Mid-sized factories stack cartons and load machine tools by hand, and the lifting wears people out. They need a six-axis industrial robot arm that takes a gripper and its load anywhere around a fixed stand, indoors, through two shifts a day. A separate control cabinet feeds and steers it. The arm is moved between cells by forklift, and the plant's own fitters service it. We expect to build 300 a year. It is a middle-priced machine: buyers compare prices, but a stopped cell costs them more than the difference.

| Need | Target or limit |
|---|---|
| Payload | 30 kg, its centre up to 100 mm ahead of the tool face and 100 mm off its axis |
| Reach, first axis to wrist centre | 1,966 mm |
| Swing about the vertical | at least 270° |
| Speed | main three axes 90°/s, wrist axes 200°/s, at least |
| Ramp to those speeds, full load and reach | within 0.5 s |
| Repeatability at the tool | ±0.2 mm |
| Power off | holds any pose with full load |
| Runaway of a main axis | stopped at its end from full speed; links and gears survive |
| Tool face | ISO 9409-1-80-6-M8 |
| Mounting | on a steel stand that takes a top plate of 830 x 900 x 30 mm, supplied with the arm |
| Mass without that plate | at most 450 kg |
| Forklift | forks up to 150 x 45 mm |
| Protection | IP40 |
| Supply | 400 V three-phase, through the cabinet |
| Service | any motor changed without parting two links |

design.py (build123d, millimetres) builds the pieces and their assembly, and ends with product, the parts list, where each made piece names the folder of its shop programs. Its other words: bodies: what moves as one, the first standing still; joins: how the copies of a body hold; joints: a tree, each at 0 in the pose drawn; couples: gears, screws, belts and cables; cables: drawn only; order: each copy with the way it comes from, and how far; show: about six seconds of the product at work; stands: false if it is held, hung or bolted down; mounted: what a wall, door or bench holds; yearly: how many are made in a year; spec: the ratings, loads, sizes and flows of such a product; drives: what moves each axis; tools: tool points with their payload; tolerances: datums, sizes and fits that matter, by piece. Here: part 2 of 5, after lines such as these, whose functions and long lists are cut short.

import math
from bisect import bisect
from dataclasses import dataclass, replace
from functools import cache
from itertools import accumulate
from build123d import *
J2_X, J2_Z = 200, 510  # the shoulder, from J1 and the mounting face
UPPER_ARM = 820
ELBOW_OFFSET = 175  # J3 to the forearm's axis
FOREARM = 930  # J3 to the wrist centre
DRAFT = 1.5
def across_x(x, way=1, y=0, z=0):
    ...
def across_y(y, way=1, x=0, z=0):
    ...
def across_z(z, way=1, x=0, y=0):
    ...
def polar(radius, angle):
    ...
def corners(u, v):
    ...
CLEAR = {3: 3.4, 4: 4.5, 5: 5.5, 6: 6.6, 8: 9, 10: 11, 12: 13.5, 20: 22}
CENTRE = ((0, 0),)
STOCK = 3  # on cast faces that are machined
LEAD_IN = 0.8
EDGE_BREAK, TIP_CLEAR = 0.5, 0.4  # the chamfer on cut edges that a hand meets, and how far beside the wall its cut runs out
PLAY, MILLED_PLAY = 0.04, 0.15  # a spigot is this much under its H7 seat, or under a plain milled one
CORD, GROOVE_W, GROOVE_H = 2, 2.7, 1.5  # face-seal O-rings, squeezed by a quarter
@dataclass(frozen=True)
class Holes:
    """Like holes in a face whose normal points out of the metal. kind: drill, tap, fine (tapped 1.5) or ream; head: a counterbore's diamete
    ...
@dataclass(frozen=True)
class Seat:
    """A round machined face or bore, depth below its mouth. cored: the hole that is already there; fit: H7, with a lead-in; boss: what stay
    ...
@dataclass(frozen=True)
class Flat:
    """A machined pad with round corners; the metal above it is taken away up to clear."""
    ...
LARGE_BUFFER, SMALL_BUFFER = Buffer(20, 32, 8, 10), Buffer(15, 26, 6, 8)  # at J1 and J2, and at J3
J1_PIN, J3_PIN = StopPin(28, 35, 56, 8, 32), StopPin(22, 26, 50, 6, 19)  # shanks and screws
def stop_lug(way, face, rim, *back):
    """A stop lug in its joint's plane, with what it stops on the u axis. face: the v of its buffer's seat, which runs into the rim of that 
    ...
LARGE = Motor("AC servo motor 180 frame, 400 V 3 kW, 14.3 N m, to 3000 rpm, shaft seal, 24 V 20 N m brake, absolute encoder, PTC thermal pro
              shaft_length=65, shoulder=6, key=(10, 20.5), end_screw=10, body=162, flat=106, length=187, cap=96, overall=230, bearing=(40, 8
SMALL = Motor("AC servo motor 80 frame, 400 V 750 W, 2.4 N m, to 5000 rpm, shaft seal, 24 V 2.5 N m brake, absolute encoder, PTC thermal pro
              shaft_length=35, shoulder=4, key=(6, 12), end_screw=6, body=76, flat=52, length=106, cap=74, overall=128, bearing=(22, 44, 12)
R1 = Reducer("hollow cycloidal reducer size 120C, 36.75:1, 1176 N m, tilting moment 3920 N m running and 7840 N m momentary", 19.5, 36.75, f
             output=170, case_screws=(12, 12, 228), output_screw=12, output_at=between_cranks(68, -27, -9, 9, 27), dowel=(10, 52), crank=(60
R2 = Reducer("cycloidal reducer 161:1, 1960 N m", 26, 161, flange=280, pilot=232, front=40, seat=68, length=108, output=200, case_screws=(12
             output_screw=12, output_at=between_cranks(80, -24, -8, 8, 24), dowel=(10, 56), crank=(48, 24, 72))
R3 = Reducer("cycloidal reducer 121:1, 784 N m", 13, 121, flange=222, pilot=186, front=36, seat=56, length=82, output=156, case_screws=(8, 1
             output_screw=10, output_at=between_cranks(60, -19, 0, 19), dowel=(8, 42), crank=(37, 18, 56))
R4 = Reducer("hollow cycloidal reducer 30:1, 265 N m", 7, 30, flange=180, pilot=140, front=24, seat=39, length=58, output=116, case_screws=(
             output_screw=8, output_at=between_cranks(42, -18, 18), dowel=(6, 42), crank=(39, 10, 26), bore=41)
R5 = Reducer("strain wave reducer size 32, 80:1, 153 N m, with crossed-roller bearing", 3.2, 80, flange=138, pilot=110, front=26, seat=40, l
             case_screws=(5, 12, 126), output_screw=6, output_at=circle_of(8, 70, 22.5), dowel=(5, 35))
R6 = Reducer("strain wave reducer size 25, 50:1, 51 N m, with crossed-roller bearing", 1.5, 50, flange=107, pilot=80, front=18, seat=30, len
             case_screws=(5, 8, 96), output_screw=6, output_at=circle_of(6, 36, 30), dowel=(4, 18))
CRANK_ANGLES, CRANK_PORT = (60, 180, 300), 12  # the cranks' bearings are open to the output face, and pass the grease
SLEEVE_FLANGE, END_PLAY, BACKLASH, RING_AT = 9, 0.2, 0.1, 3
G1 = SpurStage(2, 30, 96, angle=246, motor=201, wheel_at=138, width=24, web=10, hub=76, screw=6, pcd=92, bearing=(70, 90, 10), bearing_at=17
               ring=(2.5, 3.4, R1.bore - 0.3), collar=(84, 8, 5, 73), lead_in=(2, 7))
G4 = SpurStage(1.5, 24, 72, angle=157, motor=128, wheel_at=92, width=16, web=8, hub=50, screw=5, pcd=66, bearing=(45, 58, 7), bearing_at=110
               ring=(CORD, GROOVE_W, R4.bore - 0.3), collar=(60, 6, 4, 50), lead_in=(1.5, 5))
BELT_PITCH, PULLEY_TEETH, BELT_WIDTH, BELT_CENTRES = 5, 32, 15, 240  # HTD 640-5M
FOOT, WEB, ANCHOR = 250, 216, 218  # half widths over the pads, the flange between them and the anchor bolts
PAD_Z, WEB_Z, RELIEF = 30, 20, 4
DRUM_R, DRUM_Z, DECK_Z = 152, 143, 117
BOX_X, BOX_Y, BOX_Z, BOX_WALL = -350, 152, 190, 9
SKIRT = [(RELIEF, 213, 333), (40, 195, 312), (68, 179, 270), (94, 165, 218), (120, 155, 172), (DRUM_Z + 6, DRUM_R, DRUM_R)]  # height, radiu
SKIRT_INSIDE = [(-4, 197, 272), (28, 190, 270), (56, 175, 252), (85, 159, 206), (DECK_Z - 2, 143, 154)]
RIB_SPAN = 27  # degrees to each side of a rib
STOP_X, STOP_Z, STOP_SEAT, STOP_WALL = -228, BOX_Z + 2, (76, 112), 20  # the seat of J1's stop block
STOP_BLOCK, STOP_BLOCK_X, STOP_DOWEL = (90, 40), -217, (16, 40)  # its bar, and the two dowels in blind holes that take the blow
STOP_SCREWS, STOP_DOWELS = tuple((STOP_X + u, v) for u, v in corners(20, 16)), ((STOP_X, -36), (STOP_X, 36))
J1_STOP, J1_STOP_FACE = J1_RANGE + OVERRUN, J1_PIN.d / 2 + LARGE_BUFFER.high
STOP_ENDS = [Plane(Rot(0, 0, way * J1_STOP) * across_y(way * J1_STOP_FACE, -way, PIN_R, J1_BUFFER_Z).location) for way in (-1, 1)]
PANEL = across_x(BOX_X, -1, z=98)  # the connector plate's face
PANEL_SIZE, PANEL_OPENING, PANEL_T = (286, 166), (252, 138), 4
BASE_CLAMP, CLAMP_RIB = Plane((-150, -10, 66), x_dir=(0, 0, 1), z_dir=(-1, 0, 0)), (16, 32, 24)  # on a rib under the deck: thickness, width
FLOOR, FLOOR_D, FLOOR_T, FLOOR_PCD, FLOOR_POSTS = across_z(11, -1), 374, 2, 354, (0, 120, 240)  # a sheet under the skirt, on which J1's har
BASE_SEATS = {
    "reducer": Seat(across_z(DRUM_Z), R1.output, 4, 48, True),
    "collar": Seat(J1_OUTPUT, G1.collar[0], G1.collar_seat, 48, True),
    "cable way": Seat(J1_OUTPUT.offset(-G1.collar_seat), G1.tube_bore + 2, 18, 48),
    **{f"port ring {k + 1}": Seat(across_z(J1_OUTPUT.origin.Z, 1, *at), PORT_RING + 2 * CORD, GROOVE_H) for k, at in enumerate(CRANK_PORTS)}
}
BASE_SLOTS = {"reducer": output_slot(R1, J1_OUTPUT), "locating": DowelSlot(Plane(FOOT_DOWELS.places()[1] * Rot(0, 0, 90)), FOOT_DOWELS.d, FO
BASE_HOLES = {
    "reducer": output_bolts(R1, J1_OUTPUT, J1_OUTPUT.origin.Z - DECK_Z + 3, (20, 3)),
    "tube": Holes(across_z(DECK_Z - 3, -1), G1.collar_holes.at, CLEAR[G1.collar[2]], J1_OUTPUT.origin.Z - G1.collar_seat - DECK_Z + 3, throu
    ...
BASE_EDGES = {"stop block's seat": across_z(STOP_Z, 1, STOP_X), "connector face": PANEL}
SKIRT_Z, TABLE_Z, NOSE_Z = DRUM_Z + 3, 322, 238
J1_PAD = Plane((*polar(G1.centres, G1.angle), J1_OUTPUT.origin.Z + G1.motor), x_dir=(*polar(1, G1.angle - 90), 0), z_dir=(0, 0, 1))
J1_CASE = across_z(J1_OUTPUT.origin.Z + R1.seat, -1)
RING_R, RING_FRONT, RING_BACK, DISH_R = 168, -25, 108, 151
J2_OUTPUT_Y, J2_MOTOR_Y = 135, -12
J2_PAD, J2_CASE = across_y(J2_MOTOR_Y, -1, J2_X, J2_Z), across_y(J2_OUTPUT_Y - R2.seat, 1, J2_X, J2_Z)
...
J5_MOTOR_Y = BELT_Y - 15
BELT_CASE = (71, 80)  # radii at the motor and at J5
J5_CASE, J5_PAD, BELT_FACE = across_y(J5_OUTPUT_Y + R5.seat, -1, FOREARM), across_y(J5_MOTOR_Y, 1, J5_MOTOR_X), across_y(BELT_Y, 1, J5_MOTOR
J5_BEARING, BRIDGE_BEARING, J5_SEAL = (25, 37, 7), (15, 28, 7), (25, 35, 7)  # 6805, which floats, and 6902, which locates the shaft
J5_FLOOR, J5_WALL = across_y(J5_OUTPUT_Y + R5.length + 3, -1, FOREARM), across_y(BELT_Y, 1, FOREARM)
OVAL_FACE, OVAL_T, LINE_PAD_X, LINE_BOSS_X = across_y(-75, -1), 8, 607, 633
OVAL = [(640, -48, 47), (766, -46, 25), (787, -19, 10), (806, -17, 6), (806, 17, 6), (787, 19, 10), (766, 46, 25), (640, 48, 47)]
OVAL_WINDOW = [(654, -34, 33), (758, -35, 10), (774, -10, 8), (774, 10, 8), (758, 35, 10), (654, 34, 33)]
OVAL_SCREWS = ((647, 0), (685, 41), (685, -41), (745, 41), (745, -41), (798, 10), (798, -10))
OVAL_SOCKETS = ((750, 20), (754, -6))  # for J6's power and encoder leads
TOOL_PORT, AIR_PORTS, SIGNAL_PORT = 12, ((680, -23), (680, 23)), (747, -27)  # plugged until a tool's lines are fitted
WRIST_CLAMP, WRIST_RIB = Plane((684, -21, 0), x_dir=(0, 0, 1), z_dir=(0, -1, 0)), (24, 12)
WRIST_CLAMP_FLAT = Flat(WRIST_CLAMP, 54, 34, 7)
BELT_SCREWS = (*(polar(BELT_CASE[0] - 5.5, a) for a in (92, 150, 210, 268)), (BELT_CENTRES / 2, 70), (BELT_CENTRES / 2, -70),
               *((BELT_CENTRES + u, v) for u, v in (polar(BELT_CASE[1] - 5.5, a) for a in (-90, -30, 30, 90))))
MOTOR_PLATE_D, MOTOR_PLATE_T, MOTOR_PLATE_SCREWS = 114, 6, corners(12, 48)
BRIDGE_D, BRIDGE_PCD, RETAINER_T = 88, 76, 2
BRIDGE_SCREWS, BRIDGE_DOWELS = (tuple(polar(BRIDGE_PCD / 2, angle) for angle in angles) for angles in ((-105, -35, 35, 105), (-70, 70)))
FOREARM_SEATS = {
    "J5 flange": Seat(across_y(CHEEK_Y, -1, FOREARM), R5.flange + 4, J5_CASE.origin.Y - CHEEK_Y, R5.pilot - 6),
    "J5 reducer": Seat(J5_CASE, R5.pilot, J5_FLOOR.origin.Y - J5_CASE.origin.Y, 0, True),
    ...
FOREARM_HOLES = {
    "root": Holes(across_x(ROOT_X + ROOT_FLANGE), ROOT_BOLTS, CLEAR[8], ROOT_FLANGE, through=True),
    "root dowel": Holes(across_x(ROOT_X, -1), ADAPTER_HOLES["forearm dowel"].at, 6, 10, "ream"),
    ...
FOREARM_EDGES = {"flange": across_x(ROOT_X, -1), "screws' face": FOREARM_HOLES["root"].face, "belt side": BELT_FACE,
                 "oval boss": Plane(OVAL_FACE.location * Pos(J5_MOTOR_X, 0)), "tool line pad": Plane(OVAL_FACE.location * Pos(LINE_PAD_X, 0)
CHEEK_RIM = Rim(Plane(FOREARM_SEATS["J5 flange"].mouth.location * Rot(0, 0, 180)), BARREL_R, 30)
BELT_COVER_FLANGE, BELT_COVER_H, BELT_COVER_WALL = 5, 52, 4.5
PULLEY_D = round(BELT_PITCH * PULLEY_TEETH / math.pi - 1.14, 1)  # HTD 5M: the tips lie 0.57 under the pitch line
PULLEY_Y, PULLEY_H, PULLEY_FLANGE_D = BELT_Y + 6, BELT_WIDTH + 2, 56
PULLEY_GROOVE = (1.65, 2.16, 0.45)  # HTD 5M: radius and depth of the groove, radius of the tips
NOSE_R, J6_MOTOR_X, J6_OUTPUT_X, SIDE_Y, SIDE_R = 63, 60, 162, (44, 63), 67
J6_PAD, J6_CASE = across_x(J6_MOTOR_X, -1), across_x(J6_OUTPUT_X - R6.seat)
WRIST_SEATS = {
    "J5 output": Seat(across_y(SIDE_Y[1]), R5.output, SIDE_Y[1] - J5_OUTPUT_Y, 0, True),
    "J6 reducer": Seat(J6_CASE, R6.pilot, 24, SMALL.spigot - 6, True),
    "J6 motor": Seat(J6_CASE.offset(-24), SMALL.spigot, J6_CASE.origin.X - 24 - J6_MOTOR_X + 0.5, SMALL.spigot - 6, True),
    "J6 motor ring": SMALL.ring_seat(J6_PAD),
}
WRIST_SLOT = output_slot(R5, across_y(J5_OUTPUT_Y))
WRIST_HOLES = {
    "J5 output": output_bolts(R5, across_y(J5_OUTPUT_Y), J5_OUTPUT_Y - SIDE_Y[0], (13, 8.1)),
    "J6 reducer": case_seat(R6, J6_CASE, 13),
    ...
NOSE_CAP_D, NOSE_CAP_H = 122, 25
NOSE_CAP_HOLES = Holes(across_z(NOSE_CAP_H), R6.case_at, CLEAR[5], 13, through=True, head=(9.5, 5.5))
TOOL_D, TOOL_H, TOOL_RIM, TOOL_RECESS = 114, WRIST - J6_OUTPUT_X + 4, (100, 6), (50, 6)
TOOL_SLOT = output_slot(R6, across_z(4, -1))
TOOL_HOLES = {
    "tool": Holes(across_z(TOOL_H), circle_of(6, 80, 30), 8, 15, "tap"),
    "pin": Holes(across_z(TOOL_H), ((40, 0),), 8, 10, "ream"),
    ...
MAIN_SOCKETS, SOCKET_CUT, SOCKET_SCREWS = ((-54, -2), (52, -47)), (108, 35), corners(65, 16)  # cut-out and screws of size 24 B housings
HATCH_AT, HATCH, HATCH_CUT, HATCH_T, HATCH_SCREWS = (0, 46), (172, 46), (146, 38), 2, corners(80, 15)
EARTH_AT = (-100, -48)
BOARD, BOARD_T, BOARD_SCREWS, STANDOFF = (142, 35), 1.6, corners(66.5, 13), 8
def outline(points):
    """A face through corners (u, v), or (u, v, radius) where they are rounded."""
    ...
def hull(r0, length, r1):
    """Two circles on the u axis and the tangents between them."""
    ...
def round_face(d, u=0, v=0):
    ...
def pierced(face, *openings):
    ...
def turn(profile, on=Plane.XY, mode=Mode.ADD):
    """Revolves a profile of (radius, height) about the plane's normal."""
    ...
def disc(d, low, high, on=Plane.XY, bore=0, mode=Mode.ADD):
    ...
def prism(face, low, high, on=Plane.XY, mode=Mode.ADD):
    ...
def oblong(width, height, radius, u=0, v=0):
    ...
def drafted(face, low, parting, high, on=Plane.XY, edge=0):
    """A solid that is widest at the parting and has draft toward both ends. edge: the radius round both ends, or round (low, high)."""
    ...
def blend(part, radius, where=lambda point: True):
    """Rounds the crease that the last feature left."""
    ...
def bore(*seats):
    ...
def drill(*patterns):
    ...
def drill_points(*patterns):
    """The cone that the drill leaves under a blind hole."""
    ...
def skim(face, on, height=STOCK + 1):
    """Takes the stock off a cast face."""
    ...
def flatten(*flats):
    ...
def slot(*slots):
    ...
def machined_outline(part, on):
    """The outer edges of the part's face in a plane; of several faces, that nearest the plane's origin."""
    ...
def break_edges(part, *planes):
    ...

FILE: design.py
def break_rims(*rims):
    for rim in rims:
        on, point, deep = Plane(rim.face.location * Rot(0, 0, rim.gap / 2)), rim.radius + TIP_CLEAR, EDGE_BREAK + TIP_CLEAR
        wedge = Plane(on.origin, x_dir=on.x_dir, z_dir=-on.y_dir) * outline([(point, -deep), (point + 2 * deep, deep), (point - 2 * deep, deep)])
        revolve(wedge, Axis(on.origin, on.z_dir), 360 - rim.gap, mode=Mode.SUBTRACT)


def groove(d, on):
    disc(d + GROOVE_W, -GROOVE_H, 0, on, d - GROOVE_W, Mode.SUBTRACT)


def keyway(key, low, high):
    width, top = key
    prism(outline([(0, -width / 2), (top + 0.3, -width / 2), (top + 0.3, width / 2), (0, width / 2)]), low, high, mode=Mode.SUBTRACT)


def section(x, y0, y1, z0, z1, n, mid, slope):
    """The outline across X at x: y0 to y1 wide at height mid, z0 to z1 high. n: 2 an ellipse, 6 nearly square. Both halves lean in from mid by slope."""
    y, half, edges = (y0 + y1) / 2, (y1 - y0) / 2, []
    for high in (z1 - mid, z0 - mid):
        lean = min(slope * abs(high), 0.6 * half)
        turns = [k * math.pi / 400 for k in range(401)]
        rise = [abs(math.sin(t)) ** (2 / n) if 0 < k < 400 else 0 for k, t in enumerate(turns)]
        fine = [Vector(x, y + (half - lean * r) * math.copysign(abs(math.cos(t)) ** (2 / n), math.cos(t)), mid + high * r) for t, r in zip(turns, rise)]
        run = [0, *accumulate((b - a).length for a, b in zip(fine, fine[1:]))]
        spots = [(bisect(run, s := run[-1] * k / 12) - 1, s) for k in range(1, 12)]
        points = [fine[0], *(fine[i] + (fine[i + 1] - fine[i]) * ((s - run[i]) / (run[i + 1] - run[i])) for i, s in spots), fine[-1]]
        ways = [Vector(0, -lean, way * high).normalized() * (run[-1] / 12) for way in (1, -1)]
        edges.append(Edge.make_spline(points, ways, parameters=list(range(13)), scale=False))
    return Wire(edges)


def even(rows):
    """Rows at even steps, on curves that pass through the given ones and never overshoot them."""
    steps = [math.hypot(b[0] - a[0], max(abs(v - u) for u, v in zip(a[1:5], b[1:5]))) for a, b in zip(rows, rows[1:])]
    rates = [[(v - u) / h for u, v in zip(a, b)] for a, b, h in zip(rows, rows[1:], steps)]
    slopes = [rates[0], *([2 * p * q / (p + q) if p * q > 0 else 0 for p, q in zip(a, b)] for a, b in zip(rates, rates[1:])), rates[-1]]
    out, count = [], min(max(round(sum(steps) / 18), 12), 40)
    for i in range(count):
        s, k = i * sum(steps) / (count - 1), 0
        while k < len(steps) - 1 and s > steps[k]:
            s, k = s - steps[k], k + 1
        t, h = s / steps[k], steps[k]
        out.append([(1 + 2 * t) * (1 - t) ** 2 * a + t * (1 - t) ** 2 * h * p + t * t * (3 - 2 * t) * b + t * t * (t - 1) * h * q for a, b, p, q in zip(rows[k], rows[k + 1], slopes[k], slopes[k + 1])])
    return out


def flowing(rows, on=Plane.XY):
    """A smooth solid along the plane's X through rows (x, y0, y1, z0, z1, n, height of the widest line), with draft along Z."""
    rows = even([r if len(r) > 6 else (*r, (r[3] + r[4]) / 2) for r in rows])
    near = [(rows[max(k - 1, 0)], rows[min(k + 1, len(rows) - 1)]) for k in range(len(rows))]
    steep = [min(math.hypot(1, max(abs(b[1] - a[1]), abs(b[2] - a[2])) / (b[0] - a[0])), 4) for a, b in near]
    return Solid.make_loft([on * section(*r, math.tan(math.radians(DRAFT)) * s) for r, s in zip(rows, steep)])


# ---------------------------------------------------------------- castings: the outside with its stock, the cored room, and the machined piece
def skirt(levels):
    """The base's cone, which swells into a rib toward each front corner."""
    swell = lambda angle: max(0, 1 - ((abs(angle) - 45) / RIB_SPAN) ** 2) ** 2
    plans = [[(*polar(radius + (reach - radius) * swell(a), a), z) for a in range(-180, 180, 5)] for z, radius, reach in levels]
    return Solid.make_loft([Wire([Edge.make_spline(plan, periodic=True, parameters=list(range(len(plan) + 1)))]) for plan in plans])


def box_plan(inset, back):
    y = BOX_Y - inset
    return outline([(back, -y), (-232, -y, 40), (-100, 56 - y, 8), (-100, y - 56, 8), (-232, y, 40), (back, y)])


def scoop(way, *levels):
    """The front anchor bolts sit in scoops of the ribs. levels: height over the pad, and radius."""
    floor = Plane((ANCHOR, way * ANCHOR, PAD_Z)).rotated((0, 0, way * 45))
    return Solid.make_loft([(floor.offset(z) * Pos(-34, 0) * hull(r, 70, r + 4)).outer_wire() for z, r in levels])


@cache
def base_body():
    with BuildPart() as base:
        add(skirt(SKIRT))
        add(drafted(box_plan(0, BOX_X - 14), RELIEF, RELIEF, BOX_Z, edge=5))
        blend(base, 14, lambda p: 16 < p.Z < DRUM_Z - 3)
        split(bisect_by=across_x(BOX_X - STOCK))
        add(drafted(oblong(2 * WEB, 2 * WEB, 30), RELIEF, RELIEF, WEB_Z, edge=5))
        for way in (1, -1):
            front = [(126, way * FOOT, 10), (FOOT, way * FOOT, 32), (FOOT, way * 126, 10), (190, way * 126, 10), (126, way * 190, 10)]
            rear = [(-148, way * FOOT, 10), (-FOOT, way * FOOT, 32), (-FOOT, way * 140, 10), (-148, way * 140, 10)]
            add([drafted(outline(pad), -STOCK, RELIEF, PAD_Z, edge=(0, 5)) for pad in (front, rear)])
            add(scoop(way, (0, 24), (70, 32)), mode=Mode.SUBTRACT)
        add(drafted(oblong(*STOP_SEAT, 6, STOP_X), BOX_Z - 4, BOX_Z - 4, STOP_Z + 2))
        add(drafted(Rot(0, 0, CRANK_ANGLES[0]) * oblong(30, 26, 5, 155.5), 104, 104, DRUM_Z - 4, edge=(0, 3)))  # the grease inlet's boss
        turn([(0, DRUM_Z + STOCK), (183, DRUM_Z + STOCK, 20), (187, BOX_Z + 9), (0, BOX_Z + 9)], mode=Mode.SUBTRACT)
    return base.part


@cache
def base_room():
    with BuildPart() as room:
        add(drafted(box_plan(BOX_WALL, BOX_X + 17), RELIEF + BOX_WALL, RELIEF + BOX_WALL, BOX_Z - BOX_WALL, edge=6))
        turn([(0, DECK_Z - 3), (178, DECK_Z - 3, 8), (196, DRUM_Z), (198, BOX_Z), (0, BOX_Z)], mode=Mode.SUBTRACT)
        prism(oblong(*STOP_SEAT, 30, STOP_X), STOP_Z - STOP_WALL, BOX_Z, mode=Mode.SUBTRACT)
        for at in STOP_DOWELS:
            turn([(0, -10), (11, -10), (16, 1), (0, 1)], across_z(STOP_Z - STOP_WALL, 1, *at), Mode.SUBTRACT)
        prism(oblong(*PANEL_OPENING, 12), -22, 12, PANEL)
        add(skirt(SKIRT_INSIDE) - scoop(1, (-40, 26), (80, 43)) - scoop(-1, (-40, 26), (80, 43)))
        disc(BASE_SEATS["reducer"].cored, DECK_Z - 6, DRUM_Z + STOCK)
        thick, wide, end = CLAMP_RIB
        prism(oblong(thick, wide, 3, BASE_CLAMP.origin.X + thick / 2, BASE_CLAMP.origin.Y), end, DECK_Z, mode=Mode.SUBTRACT)
        add([drafted(Rot(0, 0, angle) * oblong(38, 22, 10, FLOOR_PCD / 2 + 8), FLOOR.origin.Z, DECK_Z, DECK_Z) for angle in FLOOR_POSTS], mode=Mode.SUBTRACT)
    return room.part


def make_base():
    with BuildPart() as base:
        add(base_body())
        add(base_room(), mode=Mode.SUBTRACT)
        split(bisect_by=Plane.XY)
        split(bisect_by=across_x(BOX_X))
        skim(round_face(2 * DRUM_R + 12), across_z(DRUM_Z))
        skim(oblong(STOP_SEAT[0] + 4, 2 * BOX_Y, 1, STOP_X), across_z(STOP_Z))
        break_edges(base, *BASE_EDGES.values())
        bore(*BASE_SEATS.values())
        slot(*BASE_SLOTS.values())
        drill(*BASE_HOLES.values())
        drill_points(*(BASE_HOLES[name] for name in ("gauge", "grease way", "grease port")))
    return base.part


def ring_lug(angle, reach, width):
    """A boss on the rim of a joint, in the joint's plane."""
    return Rot(0, 0, angle) * outline([(reach - 30, -width / 2 - 3), (reach, -width / 2, 5), (reach, width / 2, 5), (reach - 30, width / 2 + 3)])


@cache
def turntable_body():
    ring = across_y(0, 1, J2_X, J2_Z)
    with BuildPart() as table:
        turn([(0, SKIRT_Z - STOCK), (DRUM_R, SKIRT_Z - STOCK), (DRUM_R, TABLE_Z - 8, 22), (100, TABLE_Z, 60), (0, TABLE_Z)])
        add(flowing(PEDESTAL, UPRIGHT))
        blend(table, 12)
        turn([(0, RING_FRONT), (RING_R - 1, RING_FRONT, 7), (RING_R, 0), (RING_R - 3, RING_BACK + STOCK), (0, RING_BACK + STOCK)], ring)
        blend(table, 6)
        # the strut behind the J1 motor, with the harness's window
        add(drafted(outline(STRUT), -STRUT_Y[1], -STRUT_Y[0] - 9, -STRUT_Y[0], across_y(0, -1), edge=6))
        add(drafted(oblong(64, 70, 26, HARNESS_X, HARNESS_Z), -STRUT_Y[1] - 1, -STRUT_Y[1] - 1, -STRUT_Y[0] + 1, across_y(0, -1)), mode=Mode.SUBTRACT)
        # J2's stop lugs, the boss of its gauge hole, a boss where the strut meets the ring, and the flat pad on the ring's front
        for angle, way in J2_STOPS:
            lug = Rot(0, 0, angle) * stop_lug(way, J2_STOP_FACE, RING_R - 2, (196, 0, 4), (188, 80, 12), (84, 138))
            add(drafted(lug, -J2_LUG_Y[1], -J2_LUG_Y[0], -J2_LUG_Y[0], J2_PLANE, edge=1.5))
        add(drafted(oblong(40, 32, 6, 0, J2_GAUGE_R - 5), -J2_GAUGE_Y[1], -sum(J2_GAUGE_Y) / 2, -J2_GAUGE_Y[0], J2_PLANE, edge=3))
        add(drafted(ring_lug(129, 177, 20), -STRUT_Y[0] - 5, 0, 8, J2_PLANE, edge=3))
        add(drafted(ring_lug(0, 182, 66), -STRUT_Y[1], 0, 8, J2_PLANE, edge=2))
        # the J1 motor's pad, the bulge round its pinion and the boss of the cable tube
        add(drafted(oblong(LARGE.flange + 4, LARGE.flange + 4, 26), -34, STOCK, STOCK, J1_PAD, edge=(6, 0)))
        turn([(0, -104), (49, -104, 30), (52, -30), (0, -30)], J1_PAD)
        turn([(0, TABLE_Z - 2), (56, TABLE_Z - 2), (50, TABLE_Z + 11, 4), (0, TABLE_Z + 11)])
        for x, top in zip(POCKET_X, (48, 32)):
            add(drafted(oblong(46, 32 + top, 8, x, POCKET_Z + top / 2 - 16), -POCKET_Y - STOCK, 0, POCKET_Y + STOCK, across_y(0, -1)))
        turn([(0, J2_MOTOR_Y + 2), (DISH_R - 2, J2_MOTOR_Y + 2, 8), (DISH_R + 2, RING_FRONT - 5), (0, RING_FRONT - 5)], ring, Mode.SUBTRACT)
        add(drafted(oblong(LARGE.flange + 4, LARGE.flange + 4, 26), -3, -3, STOCK, J2_PAD))
    return table.part


@cache
def turntable_rooms():  # the grease rooms of J1 and J2
    seat, ring = J1_CASE.origin.Z, across_y(0, 1, J2_X, J2_Z)
    pilot, flange = R1.pilot / 2 - STOCK, R1.flange / 2 + 14
    with BuildPart() as j1:
        turn([(0, SKIRT_Z - 10), (flange, SKIRT_Z - 10), (flange, seat - 8, 6), (flange - 12, seat - STOCK, 4), (pilot, seat - STOCK), (pilot, seat + 31), (120, seat + 33, 6),
              (141, seat + 46, 8), (141, TABLE_Z - 22, 14), (100, TABLE_Z - 12, 20), (29, TABLE_Z - 12), (29, TABLE_Z + 20), (0, TABLE_Z + 20)])
        turn([(0, -92), (40, -92, 20), (42, -40), (42, 10), (0, 10)], J1_PAD)
    seat, pilot, flange = J2_CASE.origin.Y, R2.pilot / 2 - STOCK, R2.flange / 2
    with BuildPart() as j2:
        turn([(0, RING_FRONT), (42, RING_FRONT), (42, 4), (156, 4, 8), (156, seat - 34, 8), (pilot, seat - 34), (pilot, seat + STOCK), (flange, seat + STOCK, 2),
              (flange + 1, RING_BACK + 10), (0, RING_BACK + 10)], ring)
        for u, v in LARGE.bolts:
            turn([(0, 0), (17, 0), (14, 20, 5), (0, 20)], across_y(0, 1, J2_X + u, J2_Z + v), Mode.SUBTRACT)
    return j1.part, j2.part


def pedestal_room():
    with BuildPart() as room:
        for shape, floor in PEDESTAL_POCKETS:
            add(drafted(outline(shape), -RING_BACK - 12, -RING_BACK - 12, -floor, across_y(0, -1)))
    return room.part


def make_turntable():
    with BuildPart() as table:
        add(turntable_body())
        add([*turntable_rooms(), pedestal_room()], mode=Mode.SUBTRACT)
        split(bisect_by=across_z(SKIRT_Z))
        skim(round_face(2 * RING_R + 4), across_y(RING_BACK, 1, J2_X, J2_Z))
        flatten(*TURNTABLE_FLATS.values())
        break_edges(table, *TURNTABLE_EDGES.values())
        break_rims(RING_RIM)
        bore(*TURNTABLE_SEATS.values())
        drill(*TURNTABLE_HOLES.values())
        drill_points(TURNTABLE_HOLES["J1 gauge"])
    return table.part


def arm_side(inset=0):
    """The upper arm's waisted shank, seen along J2."""
    with BuildSketch() as side:
        with BuildLine():
            left, right = (ThreePointArc(*((way * (u - inset), v) for u, v in WAIST)) for way in (-1, 1))
            Line(left @ 0, right @ 0)
            Line(left @ 1, right @ 1)
        make_face()
    return side.face()


@cache
def upper_arm_body():
    side_view = across_y(0, -1)
    with BuildSketch() as side:
        add([arm_side(), *(round_face(2 * r - 8, 0, z) for z, r in HUBS)])
        for (low, high), radius in (((60, 150), 130), ((UPPER_ARM - 120, UPPER_ARM - 50), 45)):
            fillet([v for v in side.vertices() if low < v.Y < high], radius)
    with BuildPart() as arm:
        add(drafted(side.face(), -ARM_BACK, -ARM_PARTING, -ARM_FRONT, side_view, edge=13))
        for (z, r), web in zip(HUBS, (J2_OUTPUT_Y, J3_OUTPUT_Y)):
            hub = across_y(0, 1, 0, z)
            turn([(0, HUB_Y - STOCK), (r - HUB_TAPER, HUB_Y - STOCK), (r, ARM_PARTING), (r - 0.5, ARM_PARTING + 16, 3), (0, ARM_PARTING + 16)], hub)
            turn([(0, web + HUB_WEB + 2), (r - 28, web + HUB_WEB + 2, 12), (r - 24, ARM_BACK + 1), (0, ARM_BACK + 1)], hub, Mode.SUBTRACT)
            turn([(0, HUB_Y), (HUB_RELIEF[0] / 2 + 1, HUB_Y), (HUB_RELIEF[0] / 2 - 1, web + HUB_RELIEF[1], 3), (0, web + HUB_RELIEF[1])], hub, Mode.SUBTRACT)
        # the reducers' recesses
        turn([(0, 100), (R2.pilot / 2, 100), (R2.pilot / 2 - 1, J2_OUTPUT_Y - 11, 3), (R2.output / 2 - 3, J2_OUTPUT_Y - 11), (R2.output / 2 - 4, J2_OUTPUT_Y - STOCK, 2), (0, J2_OUTPUT_Y - STOCK)],
             across_y(0), Mode.SUBTRACT)
        turn([(0, 100), (R3.flange / 2, 100), (R3.flange / 2 - 1.5, HUB_Y + 25, 3), (R3.pilot / 2, HUB_Y + 25), (R3.pilot / 2 - 1, J3_OUTPUT_Y - 10, 3), (R3.output / 2 - 3, J3_OUTPUT_Y - 10),
              (R3.output / 2 - 4, J3_OUTPUT_Y - STOCK, 2), (0, J3_OUTPUT_Y - STOCK)], across_y(0, 1, 0, UPPER_ARM), Mode.SUBTRACT)
        # J2's stop dog, the boss of J3's gauge hole, and the ear of J3's stop pin
        add(drafted(oblong(*DOG_FOOT, 8, 0, DOG_R), -ARM_FRONT - 2, -ARM_FRONT - 2, -HUB_Y, side_view, edge=3))
        add(drafted(oblong(*DOG, 3, 0, DOG_R), -ARM_FRONT - 2, -ARM_FRONT - 2, -DOG_Y, side_view, edge=1.5))
        add(drafted(oblong(42, 22, 6, 0, UPPER_ARM - 132), -ARM_FRONT - 2, -ARM_FRONT - 2, -HUB_Y - 2, side_view, edge=2))
        ear = Pos(J3_PIN_AT[0], UPPER_ARM + J3_PIN_AT[1]) * Rot(0, 0, J3_PIN_ANGLE - 180) * hull(19, 30, 36)
        add(drafted(ear, -ARM_PARTING - 8, -ARM_PARTING, STOCK - HUB_Y, side_view, edge=(3, 0)) - across_y(0, 1, 0, UPPER_ARM) * Solid.make_cylinder(HUBS[1][1] - 8, ARM_BACK))
    return arm.part


@cache
def upper_arm_room():
    side_view = across_y(0, -1)
    with BuildSketch() as side:
        add(arm_side(ARM_WALL + 1))
        add([round_face(2 * r - 12, 0, z) for z, r in HUBS], mode=Mode.SUBTRACT)
        fillet(side.vertices(), 18)
    with BuildPart() as room:
        add(drafted(side.face(), ARM_WALL - ARM_BACK, -ARM_PARTING, -ARM_FRONT - ARM_WALL, side_view, edge=7))
        disc(50, -ARM_WALL - 2, 2, ARM_COVER)
        add(drafted(oblong(90, 80, 12, 0, DOG_R - 12), -ARM_FRONT - 20, -ARM_FRONT, -ARM_FRONT, side_view, edge=(8, 0)), mode=Mode.SUBTRACT)  # the wall is thick behind the dog
        for z in ARM_WINDOWS:
            prism(oblong(*ARM_WINDOW, 24, 0, z), -ARM_BACK - 2, ARM_WALL + 2 - ARM_BACK, side_view)
    return room.part


def make_upper_arm():
    with BuildPart() as arm:
        add(upper_arm_body())
        add(upper_arm_room(), mode=Mode.SUBTRACT)
        flatten(J3_PIN_FLAT)
        bore(*ARM_SEATS.values())
        chamfer([machined_outline(arm, rim.face).edges().sort_by(SortBy.LENGTH)[-1] for rim in ARM_RIMS.values()], EDGE_BREAK)
        slot(*ARM_SLOTS.values())
        drill(*ARM_HOLES.values())
        drill_points(*(holes for holes in ARM_HOLES.values() if holes.kind == "ream"))
    return arm.part

@cache
def elbow_body():
    drum, side_view, front = across_x(0, z=ELBOW_OFFSET), across_y(0, -1), J4_CASE.origin.X + STOCK
    back, disc_back, motor_z = J4_BACK - STOCK, J3_CASE.origin.Y + STOCK, J4_PAD.origin.Z
    hump = drafted(outline([(back - 30, motor_z - 46), (front - 8, motor_z - 46, 20), (front - 8, motor_z + 46, 20), (back - 30, motor_z + 46)]), 0, 0, 110, side_view, edge=15)
    with BuildPart() as elbow:
        turn([(0, back), (ELBOW_DRUM_R - 1, back, 20), (ELBOW_DRUM_R, front), (0, front)], drum)
        add(flowing(NECK, LEVEL).split(across_x(front - 6, -1)))
        blend(elbow, 10)
        turn([(0, DISC_FRONT), (DISC_R, DISC_FRONT, 4), (DISC_R - 1.7, disc_back), (0, disc_back)], across_y(0))
        add(hump.split(across_x(back)))
        # J3's stop lugs, the pads of the harness clamp and of a user's load, and the grease bosses
        for (angle, way), back_corners in zip(J3_STOPS, (((143, 58, 12), (118, 84, 8), (56, 100)), ((143, 60, 12), (90, 110, 8), (64, 88)))):
            lug = Rot(0, 0, angle) * stop_lug(way, J3_STOP_FACE, DISC_R - 1, (149, 0, 2.5), *back_corners)
            add(drafted(lug, -J3_LUG_Y[1], -J3_LUG_Y[0], -J3_LUG_Y[0], side_view, edge=1.5))
        add(drafted(oblong(70, 40, 5, ELBOW_CLAMP.origin.X, ELBOW_CLAMP.origin.Z - 18), -94, -62, -62, side_view, edge=3))
        add(drafted(oblong(32, 40, 5, ELBOW_TOP.origin.X, ELBOW_TOP.origin.Z - 18), -30, 0, 30, side_view, edge=3))
        turn([(0, -34), (26, -34), (13, 0, 2), (0, 0)], DRAIN)
        turn([(0, -37), (13, -37), (11, 2, 2), (0, 2)], J4_GREASE)
        # the J3 motor's dish with its seat and three ribs, and the way for the J4 motor and the wrist's cables
        turn([(0, J3_MOTOR_Y + 2), (108, J3_MOTOR_Y + 2, 6), (112, DISC_FRONT - 6), (122, -100), (0, -100)], across_y(0), Mode.SUBTRACT)
        turn([(0, -3), (85, -3), (84, STOCK), (0, STOCK)], J3_PAD)
        add([drafted(Rot(0, 0, angle) * oblong(24, 8, 3, 101), -3, -3, 10, J3_PAD, edge=2) for angle in (135, 225, 315)])
        turn([(0, back - 110), (34, back - 110), (31, back), (0, back)], drum, Mode.SUBTRACT)
        prism(oblong(SMALL.flange + 8, SMALL.flange + 6, 12), STOCK, 110, J4_PAD, Mode.SUBTRACT)
    return elbow.part


@cache
def elbow_rooms():  # the grease rooms of J4 and J3
    drum, wall, seat = across_x(0, z=ELBOW_OFFSET), J4_OUTPUT_X - G4.bearing_at, J4_CASE.origin.X
    tube, pilot = ELBOW_SEATS["tube"].cored / 2, R4.pilot / 2 - STOCK
    with BuildPart() as j4:
        turn([(0, J4_BACK - 8), (tube, J4_BACK - 8), (tube, wall), (86, wall, 10), (86, seat - 24, 8), (pilot, seat - 24), (pilot, seat + 10), (0, seat + 10)], drum)
        turn([(0, J4_BACK - wall), (27, J4_BACK - wall, 3), (27, -58, 12), (0, -58)], J4_PAD)
        add(flowing(NECK_INSIDE, LEVEL).split(across_x(seat - 26, -1)))
    seat, pilot = J3_CASE.origin.Y, R3.pilot / 2 - STOCK
    with BuildPart() as j3:
        turn([(0, J3_MOTOR_Y - 8), (35, J3_MOTOR_Y - 8), (35, seat - 29), (pilot - 1, seat - 29, 3), (pilot, seat + 10), (0, seat + 10)], across_y(0))
    return j4.part, j3.part


def make_elbow_housing():
    with BuildPart() as elbow:
        add(elbow_body())
        add(list(elbow_rooms()), mode=Mode.SUBTRACT)
        skim(round_face(2 * DISC_R + 4), J3_CASE)
        skim(round_face(2 * ELBOW_DRUM_R + 4), J4_CASE)
        flatten(*ELBOW_FLATS.values())
        bore(*ELBOW_SEATS.values())
        break_edges(elbow, *ELBOW_EDGES.values())
        drill(*ELBOW_HOLES.values())
        drill_points(ELBOW_HOLES["J4 gauge"])
    return elbow.part


@cache
def adapter_body():
    back, front, axis = ADAPTER_X - STOCK, ROOT_X + STOCK, across_x(0)
    with BuildPart() as adapter:
        turn([(0, J4_OUTPUT_X - STOCK), (R4.output / 2 - 4, J4_OUTPUT_X - STOCK), (R4.output / 2 - 3, J4_OUTPUT_X - 7), (R4.pilot / 2 - 1, J4_OUTPUT_X - 7), (R4.pilot / 2, ADAPTER_X + 19),
              (R4.flange / 2 - 1, ADAPTER_X + 19, 3), (R4.flange / 2, back), (ROOT_R + 1, back), (ROOT_R - 0.6, front), (ROOT_SPIGOT / 2 - 3, front),
              (ROOT_SPIGOT / 2 - 4, J4_OUTPUT_X + ADAPTER_WEB + 2, 3), (0, J4_OUTPUT_X + ADAPTER_WEB + 2)], axis)
        # the fin with J4's gauge hole
        loft([axis.offset(x) * oblong(width, top - 94, 2, 0, (top + 94) / 2) for x, width, top in ((back, 15, 131), (ADAPTER_X + 12, 14, 130), (ADAPTER_X + 34, 12, 102))], ruled=True)
    return adapter.part


def make_forearm_adapter():
    with BuildPart() as adapter:
        add(adapter_body())
        split(bisect_by=across_x(ADAPTER_X))
        split(bisect_by=across_x(ROOT_X, -1))
        bore(*ADAPTER_SEATS.values())
        slot(ADAPTER_SLOT)
        drill(*ADAPTER_HOLES.values())
        drill_points(ADAPTER_HOLES["gauge"])
    return adapter.part


def belt_case(inset=0):
    return hull(BELT_CASE[0] - inset, BELT_CENTRES, BELT_CASE[1] - inset)


@cache
def forearm_body():
    flange, root = ROOT_X + ROOT_FLANGE, ROOT_X - ROOT_SPIGOT_H
    with BuildPart() as forearm:
        add(flowing(TUBE))
        turn([(0, root - 2), (ROOT_SPIGOT / 2 + STOCK, root - 2), (ROOT_SPIGOT / 2 + STOCK, ROOT_X - STOCK), (ROOT_R, ROOT_X - STOCK), (ROOT_R, flange + 2), (78, flange + 3), (0, flange + 3)], across_x(0))
        add(drafted(belt_case(), 70 - BELT_Y, STOCK, STOCK, BELT_FACE, edge=(18, 0)))
        turn([(0, CHEEK_Y - STOCK), (BARREL_R, CHEEK_Y - STOCK), (BARREL_R, BELT_Y - 10, 8), (70, BELT_Y - 3), (0, BELT_Y - 3)], across_y(0, 1, FOREARM))
        # the oval cover's boss, and pads for a tool's lines
        add(drafted(offset(outline(OVAL), 4, mode=Mode.PRIVATE).face(), -44, -44, 2, OVAL_FACE))
        add(drafted(oblong(16, 56, 7, LINE_PAD_X), -16, -16, 2, OVAL_FACE))
        for way in (1, -1):
            turn([(0, 64), (10, 64), (8, 77, 2), (0, 77)], across_z(0, way, LINE_BOSS_X))
    return forearm.part


@cache
def forearm_rooms():  # the motor room with its two windows, and the J5 reducer's recess
    with BuildPart() as room:
        add(flowing(TUBE_INSIDE))
        prism(outline(OVAL_WINDOW), -30, 8, OVAL_FACE)
        prism(oblong(92, 84, 12), -40, 4, J5_PAD)
        prism(oblong(100, 84, 12, 50), -30, 4, J5_PAD)  # the motor passes with its plugs on
        prism(oblong(36, 84, 12, 141), -36, BELT_Y - J5_MOTOR_Y + 6, J5_PAD)  # a pocket in the cheek
        prism(oblong(WRIST_RIB[0], WRIST_RIB[1] + STOCK, 3, WRIST_CLAMP.origin.X, WRIST_CLAMP.origin.Y + (WRIST_RIB[1] - STOCK) / 2), -70, 70, mode=Mode.SUBTRACT)
        add(drafted(hull(MOTOR_PLATE_D / 2, 100, 52), 2, BELT_Y - J5_MOTOR_Y + 8, BELT_Y - J5_MOTOR_Y + 8, J5_PAD, edge=(3, 0)))
    seat, floor, flange, pilot = J5_CASE.origin.Y, J5_FLOOR.origin.Y - STOCK, R5.flange / 2 - 1, R5.pilot / 2 - STOCK
    with BuildPart() as j5:
        turn([(0, CHEEK_Y - 8), (flange, CHEEK_Y - 8), (flange, seat - STOCK, 3), (pilot, seat - STOCK), (pilot, floor, 3), (0, floor)], across_y(0, 1, FOREARM))
    return room.part, j5.part


def make_forearm():
    flange, root, spigot = ROOT_X + ROOT_FLANGE, ROOT_X - ROOT_SPIGOT_H, (ROOT_SPIGOT - MILLED_PLAY) / 2
    with BuildPart() as forearm:
        add(forearm_body())
        add(list(forearm_rooms()), mode=Mode.SUBTRACT)
        turn([(0, root - 4), (0, root), (spigot - LEAD_IN, root), (spigot, root + LEAD_IN), (spigot, ROOT_X), (ROOT_R + 2, ROOT_X), (ROOT_R + 2, root - 4)], across_x(0), Mode.SUBTRACT)
        disc(2 * ROOT_R + 4, flange, flange + 4, across_x(0), ROOT_SCREW_FACE, Mode.SUBTRACT)
        split(bisect_by=across_y(BELT_Y, -1))
        skim(oblong(240, 120, 10, 705), OVAL_FACE)
        skim(round_face(2 * BARREL_R + 1), FOREARM_SEATS["J5 flange"].mouth)
        break_edges(forearm, *FOREARM_EDGES.values())
        break_rims(CHEEK_RIM)
        flatten(WRIST_CLAMP_FLAT)
        bore(*FOREARM_SEATS.values())
        drill(*FOREARM_HOLES.values())
        drill_points(FOREARM_HOLES["gauge"])
    return forearm.part


BELT_COVER_HOLES = Holes(across_z(BELT_COVER_FLANGE), BELT_SCREWS, CLEAR[4], BELT_COVER_FLANGE, through=True)


@cache
def belt_cover_body():
    with BuildPart() as cover:
        add(drafted(belt_case(), -2, -2, BELT_COVER_FLANGE))
        add(drafted(belt_case(12), 0, 0, BELT_COVER_H, edge=12))
        blend(cover, 2)
        add(drafted(belt_case(12 + BELT_COVER_WALL), -3, -3, BELT_COVER_H - BELT_COVER_WALL, edge=8), mode=Mode.SUBTRACT)
    return cover.part


def make_belt_cover():
    with BuildPart() as cover:
        add(belt_cover_body())
        split(bisect_by=Plane.XY)
        drill(BELT_COVER_HOLES)
    return cover.part


@cache
def wrist_body():
    back, front, lean = J6_MOTOR_X - STOCK, J6_CASE.origin.X + STOCK, 1.8  # the stock grows by lean toward the parting
    with BuildPart() as nose:
        turn([(0, back - lean), (NOSE_R + 1, back - lean, 8), (NOSE_R - 1, front + lean), (0, front + lean)], across_x(0))
        add(drafted(oblong(front - back + 2 * lean - 0.1, 200, 5, (back + front) / 2), -70, 0, 70), mode=Mode.INTERSECT)
    with BuildPart() as wrist:
        prism(hull(SIDE_R, 80, 46), -SIDE_Y[1] - 2 * STOCK, 2 * STOCK - SIDE_Y[0], across_y(0, -1))
        add(drafted(oblong(300, SIDE_Y[1] - SIDE_Y[0] + 2 * (STOCK + lean), 5, 0, sum(SIDE_Y) / 2), -70, 0, 70), mode=Mode.INTERSECT)
        add(nose.part)
    return wrist.part


def wrist_room():
    return J6_PAD * Solid.make_cylinder(WRIST_SEATS["J6 motor"].cored / 2, 100, Plane.XY.offset(-88))


def make_wrist_housing():
    with BuildPart() as wrist:
        add(wrist_body())
        add(wrist_room(), mode=Mode.SUBTRACT)
        split(bisect_by=across_x(J6_CASE.origin.X, -1))
        split(bisect_by=across_y(SIDE_Y[1], -1))
        prism(outline([(-80, -80), (J6_MOTOR_X, -80), (J6_MOTOR_X, SIDE_Y[0]), (-80, SIDE_Y[0])]), -80, 80, mode=Mode.SUBTRACT)
        bore(*WRIST_SEATS.values())
        slot(WRIST_SLOT)
        drill(*WRIST_HOLES.values())
        drill_points(WRIST_HOLES["J5 gauge"], WRIST_HOLES["J6 gauge"])
    return wrist.part


# ---------------------------------------------------------------- gears, tubes and shafts
def teeth(module, count):
    """Involute teeth of 20 degrees; one points along u."""
    pitch = module * count / 2
    base, root, tip = pitch * math.cos(math.radians(20)), pitch - 1.25 * module, pitch + module
    involute = lambda r: math.tan(a := math.acos(min(base / r, 1))) - a
    half = lambda r: math.degrees((math.pi * module - BACKLASH) / (4 * pitch) + involute(pitch) - involute(r))
    flank, step = (root, pitch - 0.2 * module, tip), 360 / count
    with BuildSketch() as gear:
        with BuildLine():
            for a in (k * step for k in range(count)):
                ThreePointArc(*(polar(r, a - half(r)) for r in flank))
                Line(polar(tip, a - half(tip)), polar(tip, a + half(tip)))
                ThreePointArc(*(polar(r, a + half(r)) for r in flank[::-1]))
                Line(polar(root, a + half(root)), polar(root, a + step - half(root)))
        make_face()
    return gear.face()


def pinion_profile(g, m):
    """The blank, from the motor's shoulder to just past the shaft's end."""
    length, r, hub, tip = m.shaft_length - m.shoulder + 1, m.shaft / 2 + 0.005, g.module * (g.pinion - 3) / 2 - 0.5, g.module * (g.pinion + 2) / 2
    start = g.motor - m.shoulder - g.wheel_at - g.width - 1
    return [(r + 0.5, 0), (hub - 0.5, 0), (hub, 0.5), (hub, start), (tip, start), (tip, length), (r + 0.5, length), (r, length - 0.5), (r, 0.5)]


def pinion(g, m):
    profile = pinion_profile(g, m)
    (tip, start), (_, length) = profile[4:6]
    with BuildPart() as gear:
        turn(profile)
        prism(pierced(round_face(2 * tip + 2), teeth(g.module, g.pinion)), start, length, mode=Mode.SUBTRACT)
        keyway(m.key, 0, length)
    return gear.part


def wheel_profile(g):
    r, tip, rim = g.hub / 2, g.module * (g.wheel + 2) / 2, g.module * (g.wheel - 11) / 2
    return [(r + 0.5, 0), (tip, 0), (tip, g.width), (rim, g.width), (rim, g.web, 0.8), (r, g.web), (r, 0.5)]


def wheel(g):
    with BuildPart() as gear:
        turn(wheel_profile(g))
        prism(pierced(round_face(g.module * (g.wheel + 3)), teeth(g.module, g.wheel)), 0, g.width, mode=Mode.SUBTRACT)
        drill(g.wheel_holes)
    return gear.part


def tube_profile(g):
    """Its collar is screwed down in a seat under the reducer's output, whose bore an O-ring seals; a lip seal runs on its other end, behind a lead-in of 16 degrees."""
    r, inside, collar, high = g.seal[0] / 2, g.tube_bore / 2, (g.collar[0] - PLAY) / 2, g.collar[1]
    land, land_end, end = g.ring[2] / 2, tube_groove(g)[2] + 2, g.collar_seat + g.bearing_at + g.bearing[2] + g.seal[2] + 8
    return [(inside + 1, 0), (collar - 0.5, 0), (collar, 0.5), (collar, high), (land, high), (land, land_end), (r, land_end + 4), (r, end - g.lead_in[1]), (r - g.lead_in[0], end), (inside + 0.5, end),
            (inside, end - 0.5), (inside, 1)]


def tube_groove(g):
    """Floor diameter and ends of the O-ring's groove."""
    return g.seal[0], g.collar_seat + RING_AT, g.collar_seat + RING_AT + g.ring[1]


def outside_groove(floor, low, high):
    disc(floor + 8, low, high, bore=floor, mode=Mode.SUBTRACT)


def grooved_tube(g):
    with BuildPart() as tube:
        turn(tube_profile(g))
        outside_groove(*tube_groove(g))
        drill(g.collar_holes)
    return tube.part


def turned(profile):
    with BuildPart() as piece:
        turn(profile)
    return piece.part


# Diameter and thickness of the end washers, which bridge a hub's bore: under a 12.9 screw's preload (M10 45 kN, M6 15 kN) they see 600 MPa at most
END_WASHERS, PULLEY_FLANGE_T = {"J1": (46, 10), "J4": (26, 6), "pulley": (PULLEY_FLANGE_D, 5), "J5": (19, 5)}, 2
WASHER_T = {name: thick for name, (_, thick) in END_WASHERS.items()}
SPACER_H = PULLEY_Y - PULLEY_FLANGE_T - J5_MOTOR_Y - SMALL.shoulder
SPACER = [(9.6, 0), (15.6, 0), (16, 0.4), (16, SPACER_H - 0.4), (15.6, SPACER_H), (9.6, SPACER_H)]
MOTOR_BORE = SMALL.shaft / 2 + 0.005
PULLEY = [(MOTOR_BORE + 0.5, 0), (PULLEY_D / 2, 0), (PULLEY_D / 2, PULLEY_H), (MOTOR_BORE + 0.5, PULLEY_H), (MOTOR_BORE, PULLEY_H - 0.5), (MOTOR_BORE, 0.5)]
COLLAR_H = 3.5
PULLEY_COLLAR = [(7.55, 0), (11.5, 0), (11.5, COLLAR_H - 1), (9.5, COLLAR_H - 1), (9.5, COLLAR_H), (7.55, COLLAR_H)]
BRIDGE_BEARING_Y = PULLEY_Y + PULLEY_H + COLLAR_H
BRIDGE_H, BRIDGE_ROOM, BRIDGE_BORE = BRIDGE_BEARING_Y + BRIDGE_BEARING[2] - BELT_Y, (29, PULLEY_Y + PULLEY_H + 1.5 - BELT_Y), 24
BRIDGE = [(BRIDGE_ROOM[0], 0), (BRIDGE_D / 2 - 0.5, 0), (BRIDGE_D / 2, 0.5), (BRIDGE_D / 2, BRIDGE_H - 0.5), (BRIDGE_D / 2 - 0.5, BRIDGE_H), (BRIDGE_BORE / 2, BRIDGE_H), (BRIDGE_BORE / 2, BRIDGE_ROOM[1]), BRIDGE_ROOM]
BRIDGE_SEAT, BRIDGE_WINDOW = Seat(across_z(BRIDGE_H), BRIDGE_BEARING[1], BRIDGE_BEARING[2], BRIDGE_BORE, True, 0.5), Flat(across_z(BRIDGE_ROOM[1], -1, -30), 56, 56, 9, BRIDGE_ROOM[1])
BRIDGE_HOLES = {"screws": Holes(across_z(BRIDGE_H), BRIDGE_SCREWS, CLEAR[5], BRIDGE_H, through=True), "dowels": Holes(across_z(BRIDGE_H), BRIDGE_DOWELS, 5, BRIDGE_H, "ream", True)}
# J5's input shaft, from its end in the wave generator: stub, collar, seat of bearing and seal, pulley seat, journal
STUB_L, STUB_D, STUB_KEY, KEY_L = 15, 14, (5, 9), 12
SHAFT_Y = J5_OUTPUT_Y + R5.length + 1 - STUB_L
SHAFT_STEPS = tuple(y - SHAFT_Y for y in (J5_FLOOR.origin.Y, PULLEY_Y, PULLEY_Y + PULLEY_H - 0.5, BRIDGE_BEARING_Y + BRIDGE_BEARING[2] - 0.5))
SHAFT_DS = (J5_BEARING[0], SMALL.shaft, BRIDGE_BEARING[0])
SHAFT = [(0, 0), (STUB_D / 2 - 0.5, 0), (STUB_D / 2, 0.5), (STUB_D / 2, STUB_L), (14, STUB_L), (14, SHAFT_STEPS[0]),
         *(corner for d, low, high, (deep, long) in zip(SHAFT_DS, SHAFT_STEPS, SHAFT_STEPS[1:], ((1, 3), (0.5, 0.5), (0.5, 0.5))) for corner in ((d / 2, low), (d / 2, high - long), (d / 2 - deep, high))),
         (0, SHAFT_STEPS[3])]
SHAFT_KEYS = ((STUB_KEY, STUB_L / 2, KEY_L), (SMALL.key, SHAFT_STEPS[1] + PULLEY_H / 2 - 0.5, KEY_L))  # DIN 6885 A: key, middle, length
SHAFT_HOLES = (Holes(across_z(0, -1), CENTRE, 4, 10, "tap"), Holes(across_z(SHAFT_STEPS[3]), CENTRE, SMALL.end_screw, 13, "tap"))
# J6's input shaft: a stub in the wave generator and a socket on the motor's shaft; one screw draws all three up to the motor's shoulder
J6_STUB_D, J6_STUB_KEY, J6_SHAFT_AT = 16, (5, 10), R6.length + 1 - STUB_L
J6_SHAFT_L = J6_OUTPUT_X - J6_MOTOR_X - SMALL.shoulder - J6_SHAFT_AT
J6_SOCKET, J6_KEYWAY = J6_SHAFT_L - (SMALL.shaft_length - SMALL.shoulder + 1), 28.5
J6_SHAFT = [(0, 0), (J6_STUB_D / 2 - 0.5, 0), (J6_STUB_D / 2, 0.5), (J6_STUB_D / 2, STUB_L), (15, STUB_L), (15.5, STUB_L + 0.5), (15.5, J6_SHAFT_L - 0.5), (15, J6_SHAFT_L), (MOTOR_BORE + 0.5, J6_SHAFT_L),
            (MOTOR_BORE, J6_SHAFT_L - 0.5), (MOTOR_BORE, J6_SOCKET), (0, J6_SOCKET)]
J6_SHAFT_HOLE = Holes(across_z(0, -1), CENTRE, CLEAR[SMALL.end_screw], J6_SOCKET, through=True)


def make_j1_pinion():
    return pinion(G1, LARGE)


def make_j4_pinion():
    return pinion(G4, SMALL)


def make_j1_wheel():
    return wheel(G1)


def make_j4_wheel():
    return wheel(G4)


def make_j1_cable_tube():
    return grooved_tube(G1)


def make_j4_cable_tube():
    return grooved_tube(G4)


def washer_profile(name, motor):
    (d, thick), hole = END_WASHERS[name], CLEAR[motor.end_screw] / 2
    return [(hole, 0), (d / 2 - 0.3, 0), (d / 2, 0.3), (d / 2, thick - 0.5), (d / 2 - 0.5, thick), (hole, thick)]


def make_j1_pinion_washer():
    return turned(washer_profile("J1", LARGE))


def make_j4_pinion_washer():
    return turned(washer_profile("J4", SMALL))


def make_pulley_washer():  # with the flange, it guides the belt on the motor's pulley
    return turned(washer_profile("pulley", SMALL))


def make_pulley_flange():
    return plate(pierced(round_face(PULLEY_FLANGE_D), round_face(SMALL.shaft + 0.3), oblong(8, SMALL.key[0] + 0.6, 0.5, SMALL.key[1] - 3.4)), PULLEY_FLANGE_T)


def make_j5_shaft_washer():
    return turned(washer_profile("J5", SMALL))


def make_pulley_collar():
    return turned(PULLEY_COLLAR)


def make_bearing_bridge():  # it is open toward the motor, for the belt
    with BuildPart() as bridge:
        turn(BRIDGE)
        flatten(BRIDGE_WINDOW)
        bore(BRIDGE_SEAT)
        drill(*BRIDGE_HOLES.values())
    return bridge.part


def make_pulley_spacer():
    with BuildPart() as spacer:
        turn(SPACER)
        keyway(SMALL.key, 0, SPACER_H)
    return spacer.part


def pulley_groove():
    """One groove on the u axis: a tip's arc, the root's and the next tip's, each as start, middle and end."""
    root, depth, tip = PULLEY_GROOVE
    r, a, b = PULLEY_D / 2, PULLEY_D / 2 - depth + root, PULLEY_D / 2 - tip
    angle = math.degrees(math.acos((a * a + b * b - (root + tip) ** 2) / (2 * a * b)))
    centre, land = Vector(polar(b, angle)), Vector(polar(r, angle))
    waist = centre + (Vector(a, 0) - centre).normalized() * tip
    upper = [tuple(p)[:2] for p in (waist, centre + (waist + land - 2 * centre).normalized() * tip, land)]
    lower = [(u, -v) for u, v in upper[::-1]]
    return lower, [lower[-1], (r - depth, 0), upper[0]], upper


def make_pulley():
    arcs = pulley_groove()
    with BuildSketch() as gap:
        with BuildLine():
            for arc in arcs:
                ThreePointArc(*arc)
            Polyline(arcs[-1][-1], (PULLEY_D / 2 + 1, 0), arcs[0][0])
        make_face()
    with BuildPart() as pulley:
        turn(PULLEY)
        with BuildSketch():
            with PolarLocations(0, PULLEY_TEETH):
                add(gap.face())
        extrude(amount=PULLEY_H, mode=Mode.SUBTRACT)
        keyway(SMALL.key, 0, PULLEY_H)
    return pulley.part


def key_face(width, length):
    return Pos(width / 2 - length / 2, 0) * hull(width / 2, length - width, width / 2)


def key_seat(key, middle):
    """The floor of a square key's seat in a shaft along z."""
    return Plane((key[1] - key[0], 0, middle), x_dir=(0, 0, 1), z_dir=(1, 0, 0))


def make_j5_input_shaft():
    with BuildPart() as shaft:
        turn(SHAFT)
        for key, middle, length in SHAFT_KEYS:
            prism(key_face(key[0], length), 0, key[0], key_seat(key, middle), Mode.SUBTRACT)
        drill(*SHAFT_HOLES)
    return shaft.part


def make_j6_input_shaft():
    with BuildPart() as shaft:
        turn(J6_SHAFT)
        prism(key_face(J6_STUB_KEY[0], KEY_L), 0, J6_STUB_KEY[0], key_seat(J6_STUB_KEY, STUB_L / 2), Mode.SUBTRACT)
        keyway(SMALL.key, J6_SHAFT_L - J6_KEYWAY, J6_SHAFT_L)
        drill(J6_SHAFT_HOLE)
    return shaft.part


# ---------------------------------------------------------------- nose, tool flange and stops
CAP_STEP, CAP_BORE = R6.seat - R6.front, R6.output + 20.4
CAP_GAP = 0.5  # the skirt stands clear of the wrist housing, so that the screws clamp the reducer's flange alone
NOSE_CAP = [(R6.flange / 2 + 0.7, CAP_GAP), (NOSE_CAP_D / 2 - 1, CAP_GAP), (NOSE_CAP_D / 2, CAP_GAP + 1), (NOSE_CAP_D / 2, NOSE_CAP_H - 2), (NOSE_CAP_D / 2 - 2, NOSE_CAP_H), (CAP_BORE / 2 - 3, NOSE_CAP_H),
            (CAP_BORE / 2 - 3, CAP_STEP), (R6.flange / 2 + 0.2, CAP_STEP), (R6.flange / 2 + 0.2, CAP_GAP + 0.5)]
TOOL_FLANGE = [(0, 4), (R6.output / 2, 4), (R6.output / 2, 0.5), (R6.output / 2 + 0.5, 0), (TOOL_D / 2 - 1, 0), (TOOL_D / 2, 1), (TOOL_D / 2, TOOL_H - TOOL_RIM[1] - 1), (TOOL_D / 2 - 1, TOOL_H - TOOL_RIM[1]),
               (TOOL_RIM[0] / 2, TOOL_H - TOOL_RIM[1]), (TOOL_RIM[0] / 2, TOOL_H - 1), (TOOL_RIM[0] / 2 - 1, TOOL_H),
               (TOOL_RECESS[0] / 2 + 0.5, TOOL_H), (TOOL_RECESS[0] / 2, TOOL_H - 0.5), (TOOL_RECESS[0] / 2, TOOL_H - TOOL_RECESS[1]), (0, TOOL_H - TOOL_RECESS[1])]
STOP_BLOCK_HOLES = {
    "screw": Holes(across_z(STOP_BLOCK[1]), STOP_SCREWS, CLEAR[12], STOP_BLOCK[1], through=True, head=(20, 13)),
    "dowel": replace(BASE_HOLES["stop dowel"], face=across_z(0, -1)),
    **{f"buffer {k + 1}": LARGE_BUFFER.hole(face) for k, face in enumerate(STOP_ENDS)},
}
POCKET_R = 1.5 * POCKET_WALL


def make_nose_cap():
    with BuildPart() as cap:
        turn(NOSE_CAP)
        drill(NOSE_CAP_HOLES)
    return cap.part


def make_tool_flange():
    with BuildPart() as flange:
        turn(TOOL_FLANGE)
        slot(TOOL_SLOT)
        drill(*TOOL_HOLES.values())
        drill_points(TOOL_HOLES["gauge"])
    return flange.part


def pin_profile(pin):
    r = (pin.d - PLAY) / 2
    return [(0, -pin.deep), (r - 1, -pin.deep), (r, 1 - pin.deep), (r, pin.high - 1.5), (r - 1.5, pin.high), (0, pin.high)]


def grooved_pin(pin):
    with BuildPart() as piece:
        turn(pin_profile(pin))
        outside_groove(*pin.groove)
    return piece.part


def make_j1_stop_pin():
    return grooved_pin(J1_PIN)


def make_j3_stop_pin():
    return grooved_pin(J3_PIN)


def buffer_profile(buffer):
    r, spigot = buffer.d / 2, buffer.spigot / 2 - PLAY
    return [(0, -buffer.deep), (spigot - 0.5, -buffer.deep), (spigot, 0.5 - buffer.deep), (spigot, 0), (r, 0), (r, buffer.high - 0.5), (r - 0.5, buffer.high), (0, buffer.high)]


def make_large_buffer():
    return turned(buffer_profile(LARGE_BUFFER))


def make_small_buffer():
    return turned(buffer_profile(SMALL_BUFFER))


def stop_block_half(x):
    """Half the block's length between its mitred ends."""
    seat = STOP_ENDS[1].origin
    return seat.Y + (x - seat.X) * math.tan(math.radians(J1_STOP))


def stop_block_plan():
    return outline([(x, way * stop_block_half(x)) for x, way in shifted(corners(STOP_BLOCK[0] / 2, 1), (STOP_BLOCK_X, 0))])


def make_stop_block():  # its origin is on J1
    with BuildPart() as block:
        extrude(stop_block_plan(), STOP_BLOCK[1])
        chamfer(block.faces().sort_by(Axis.Z)[-1].edges(), LEAD_IN)
        drill(*STOP_BLOCK_HOLES.values())
    return block.part


def make_fork_pocket():
    length, width, height = POCKET
    with BuildPart() as pocket:
        section_ = pierced(oblong(width, height, POCKET_R), oblong(width - 2 * POCKET_WALL, height - 2 * POCKET_WALL, POCKET_R - POCKET_WALL))
        prism(section_, -length / 2, length / 2, across_x(0))
        drill(*POCKET_HOLES)
    return pocket.part


# screw holes in the inner wall, and holes for the key in the outer
POCKET_HOLES = [Holes(across_y(way * POCKET[1] / 2, way), POCKET_SCREWS, d, POCKET_WALL, through=True) for way, d in ((1, CLEAR[10]), (-1, 13))]
SOCKET_THREADS = {"power": 20, "encoder": 16}

OVAL_HOLES = {
    "screws": Holes(across_z(OVAL_T), OVAL_SCREWS, CLEAR[4], OVAL_T, through=True),
    **{lead: Holes(across_z(OVAL_T), (at,), d, OVAL_T, "fine", True) for (lead, d), at in zip(SOCKET_THREADS.items(), OVAL_SOCKETS)},
    "tool ports": Holes(across_z(OVAL_T), (*AIR_PORTS, SIGNAL_PORT), TOOL_PORT, OVAL_T, "fine", True),
}


def make_oval_cover():
    with BuildPart() as cover:
        extrude(outline(OVAL), OVAL_T)
        chamfer(cover.faces().sort_by(Axis.Z)[-1].edges(), 1.5)
        drill(*OVAL_HOLES.values())
    return cover.part


# ---------------------------------------------------------------- sheet
def plate(face, thick, *patterns):
    with BuildPart() as piece:
        extrude(face, thick)
        drill(*patterns)
    return piece.part


def shifted(points, *places):
    return tuple((u + a, v + b) for a, b in places for u, v in points)


PANEL_HOLES = {
    "sockets": Holes(across_z(PANEL_T), shifted(SOCKET_SCREWS, *MAIN_SOCKETS), 4, PANEL_T, "tap", True),
    "hatch": Holes(across_z(PANEL_T), shifted(HATCH_SCREWS, HATCH_AT), 4, PANEL_T, "tap", True),
    "earth": Holes(across_z(PANEL_T), (EARTH_AT,), 6, PANEL_T, "tap", True),
}
HATCH_HOLES = Holes(across_z(HATCH_T), BOARD_SCREWS, 4.2, HATCH_T, "ream", True)  # for clinch standoffs
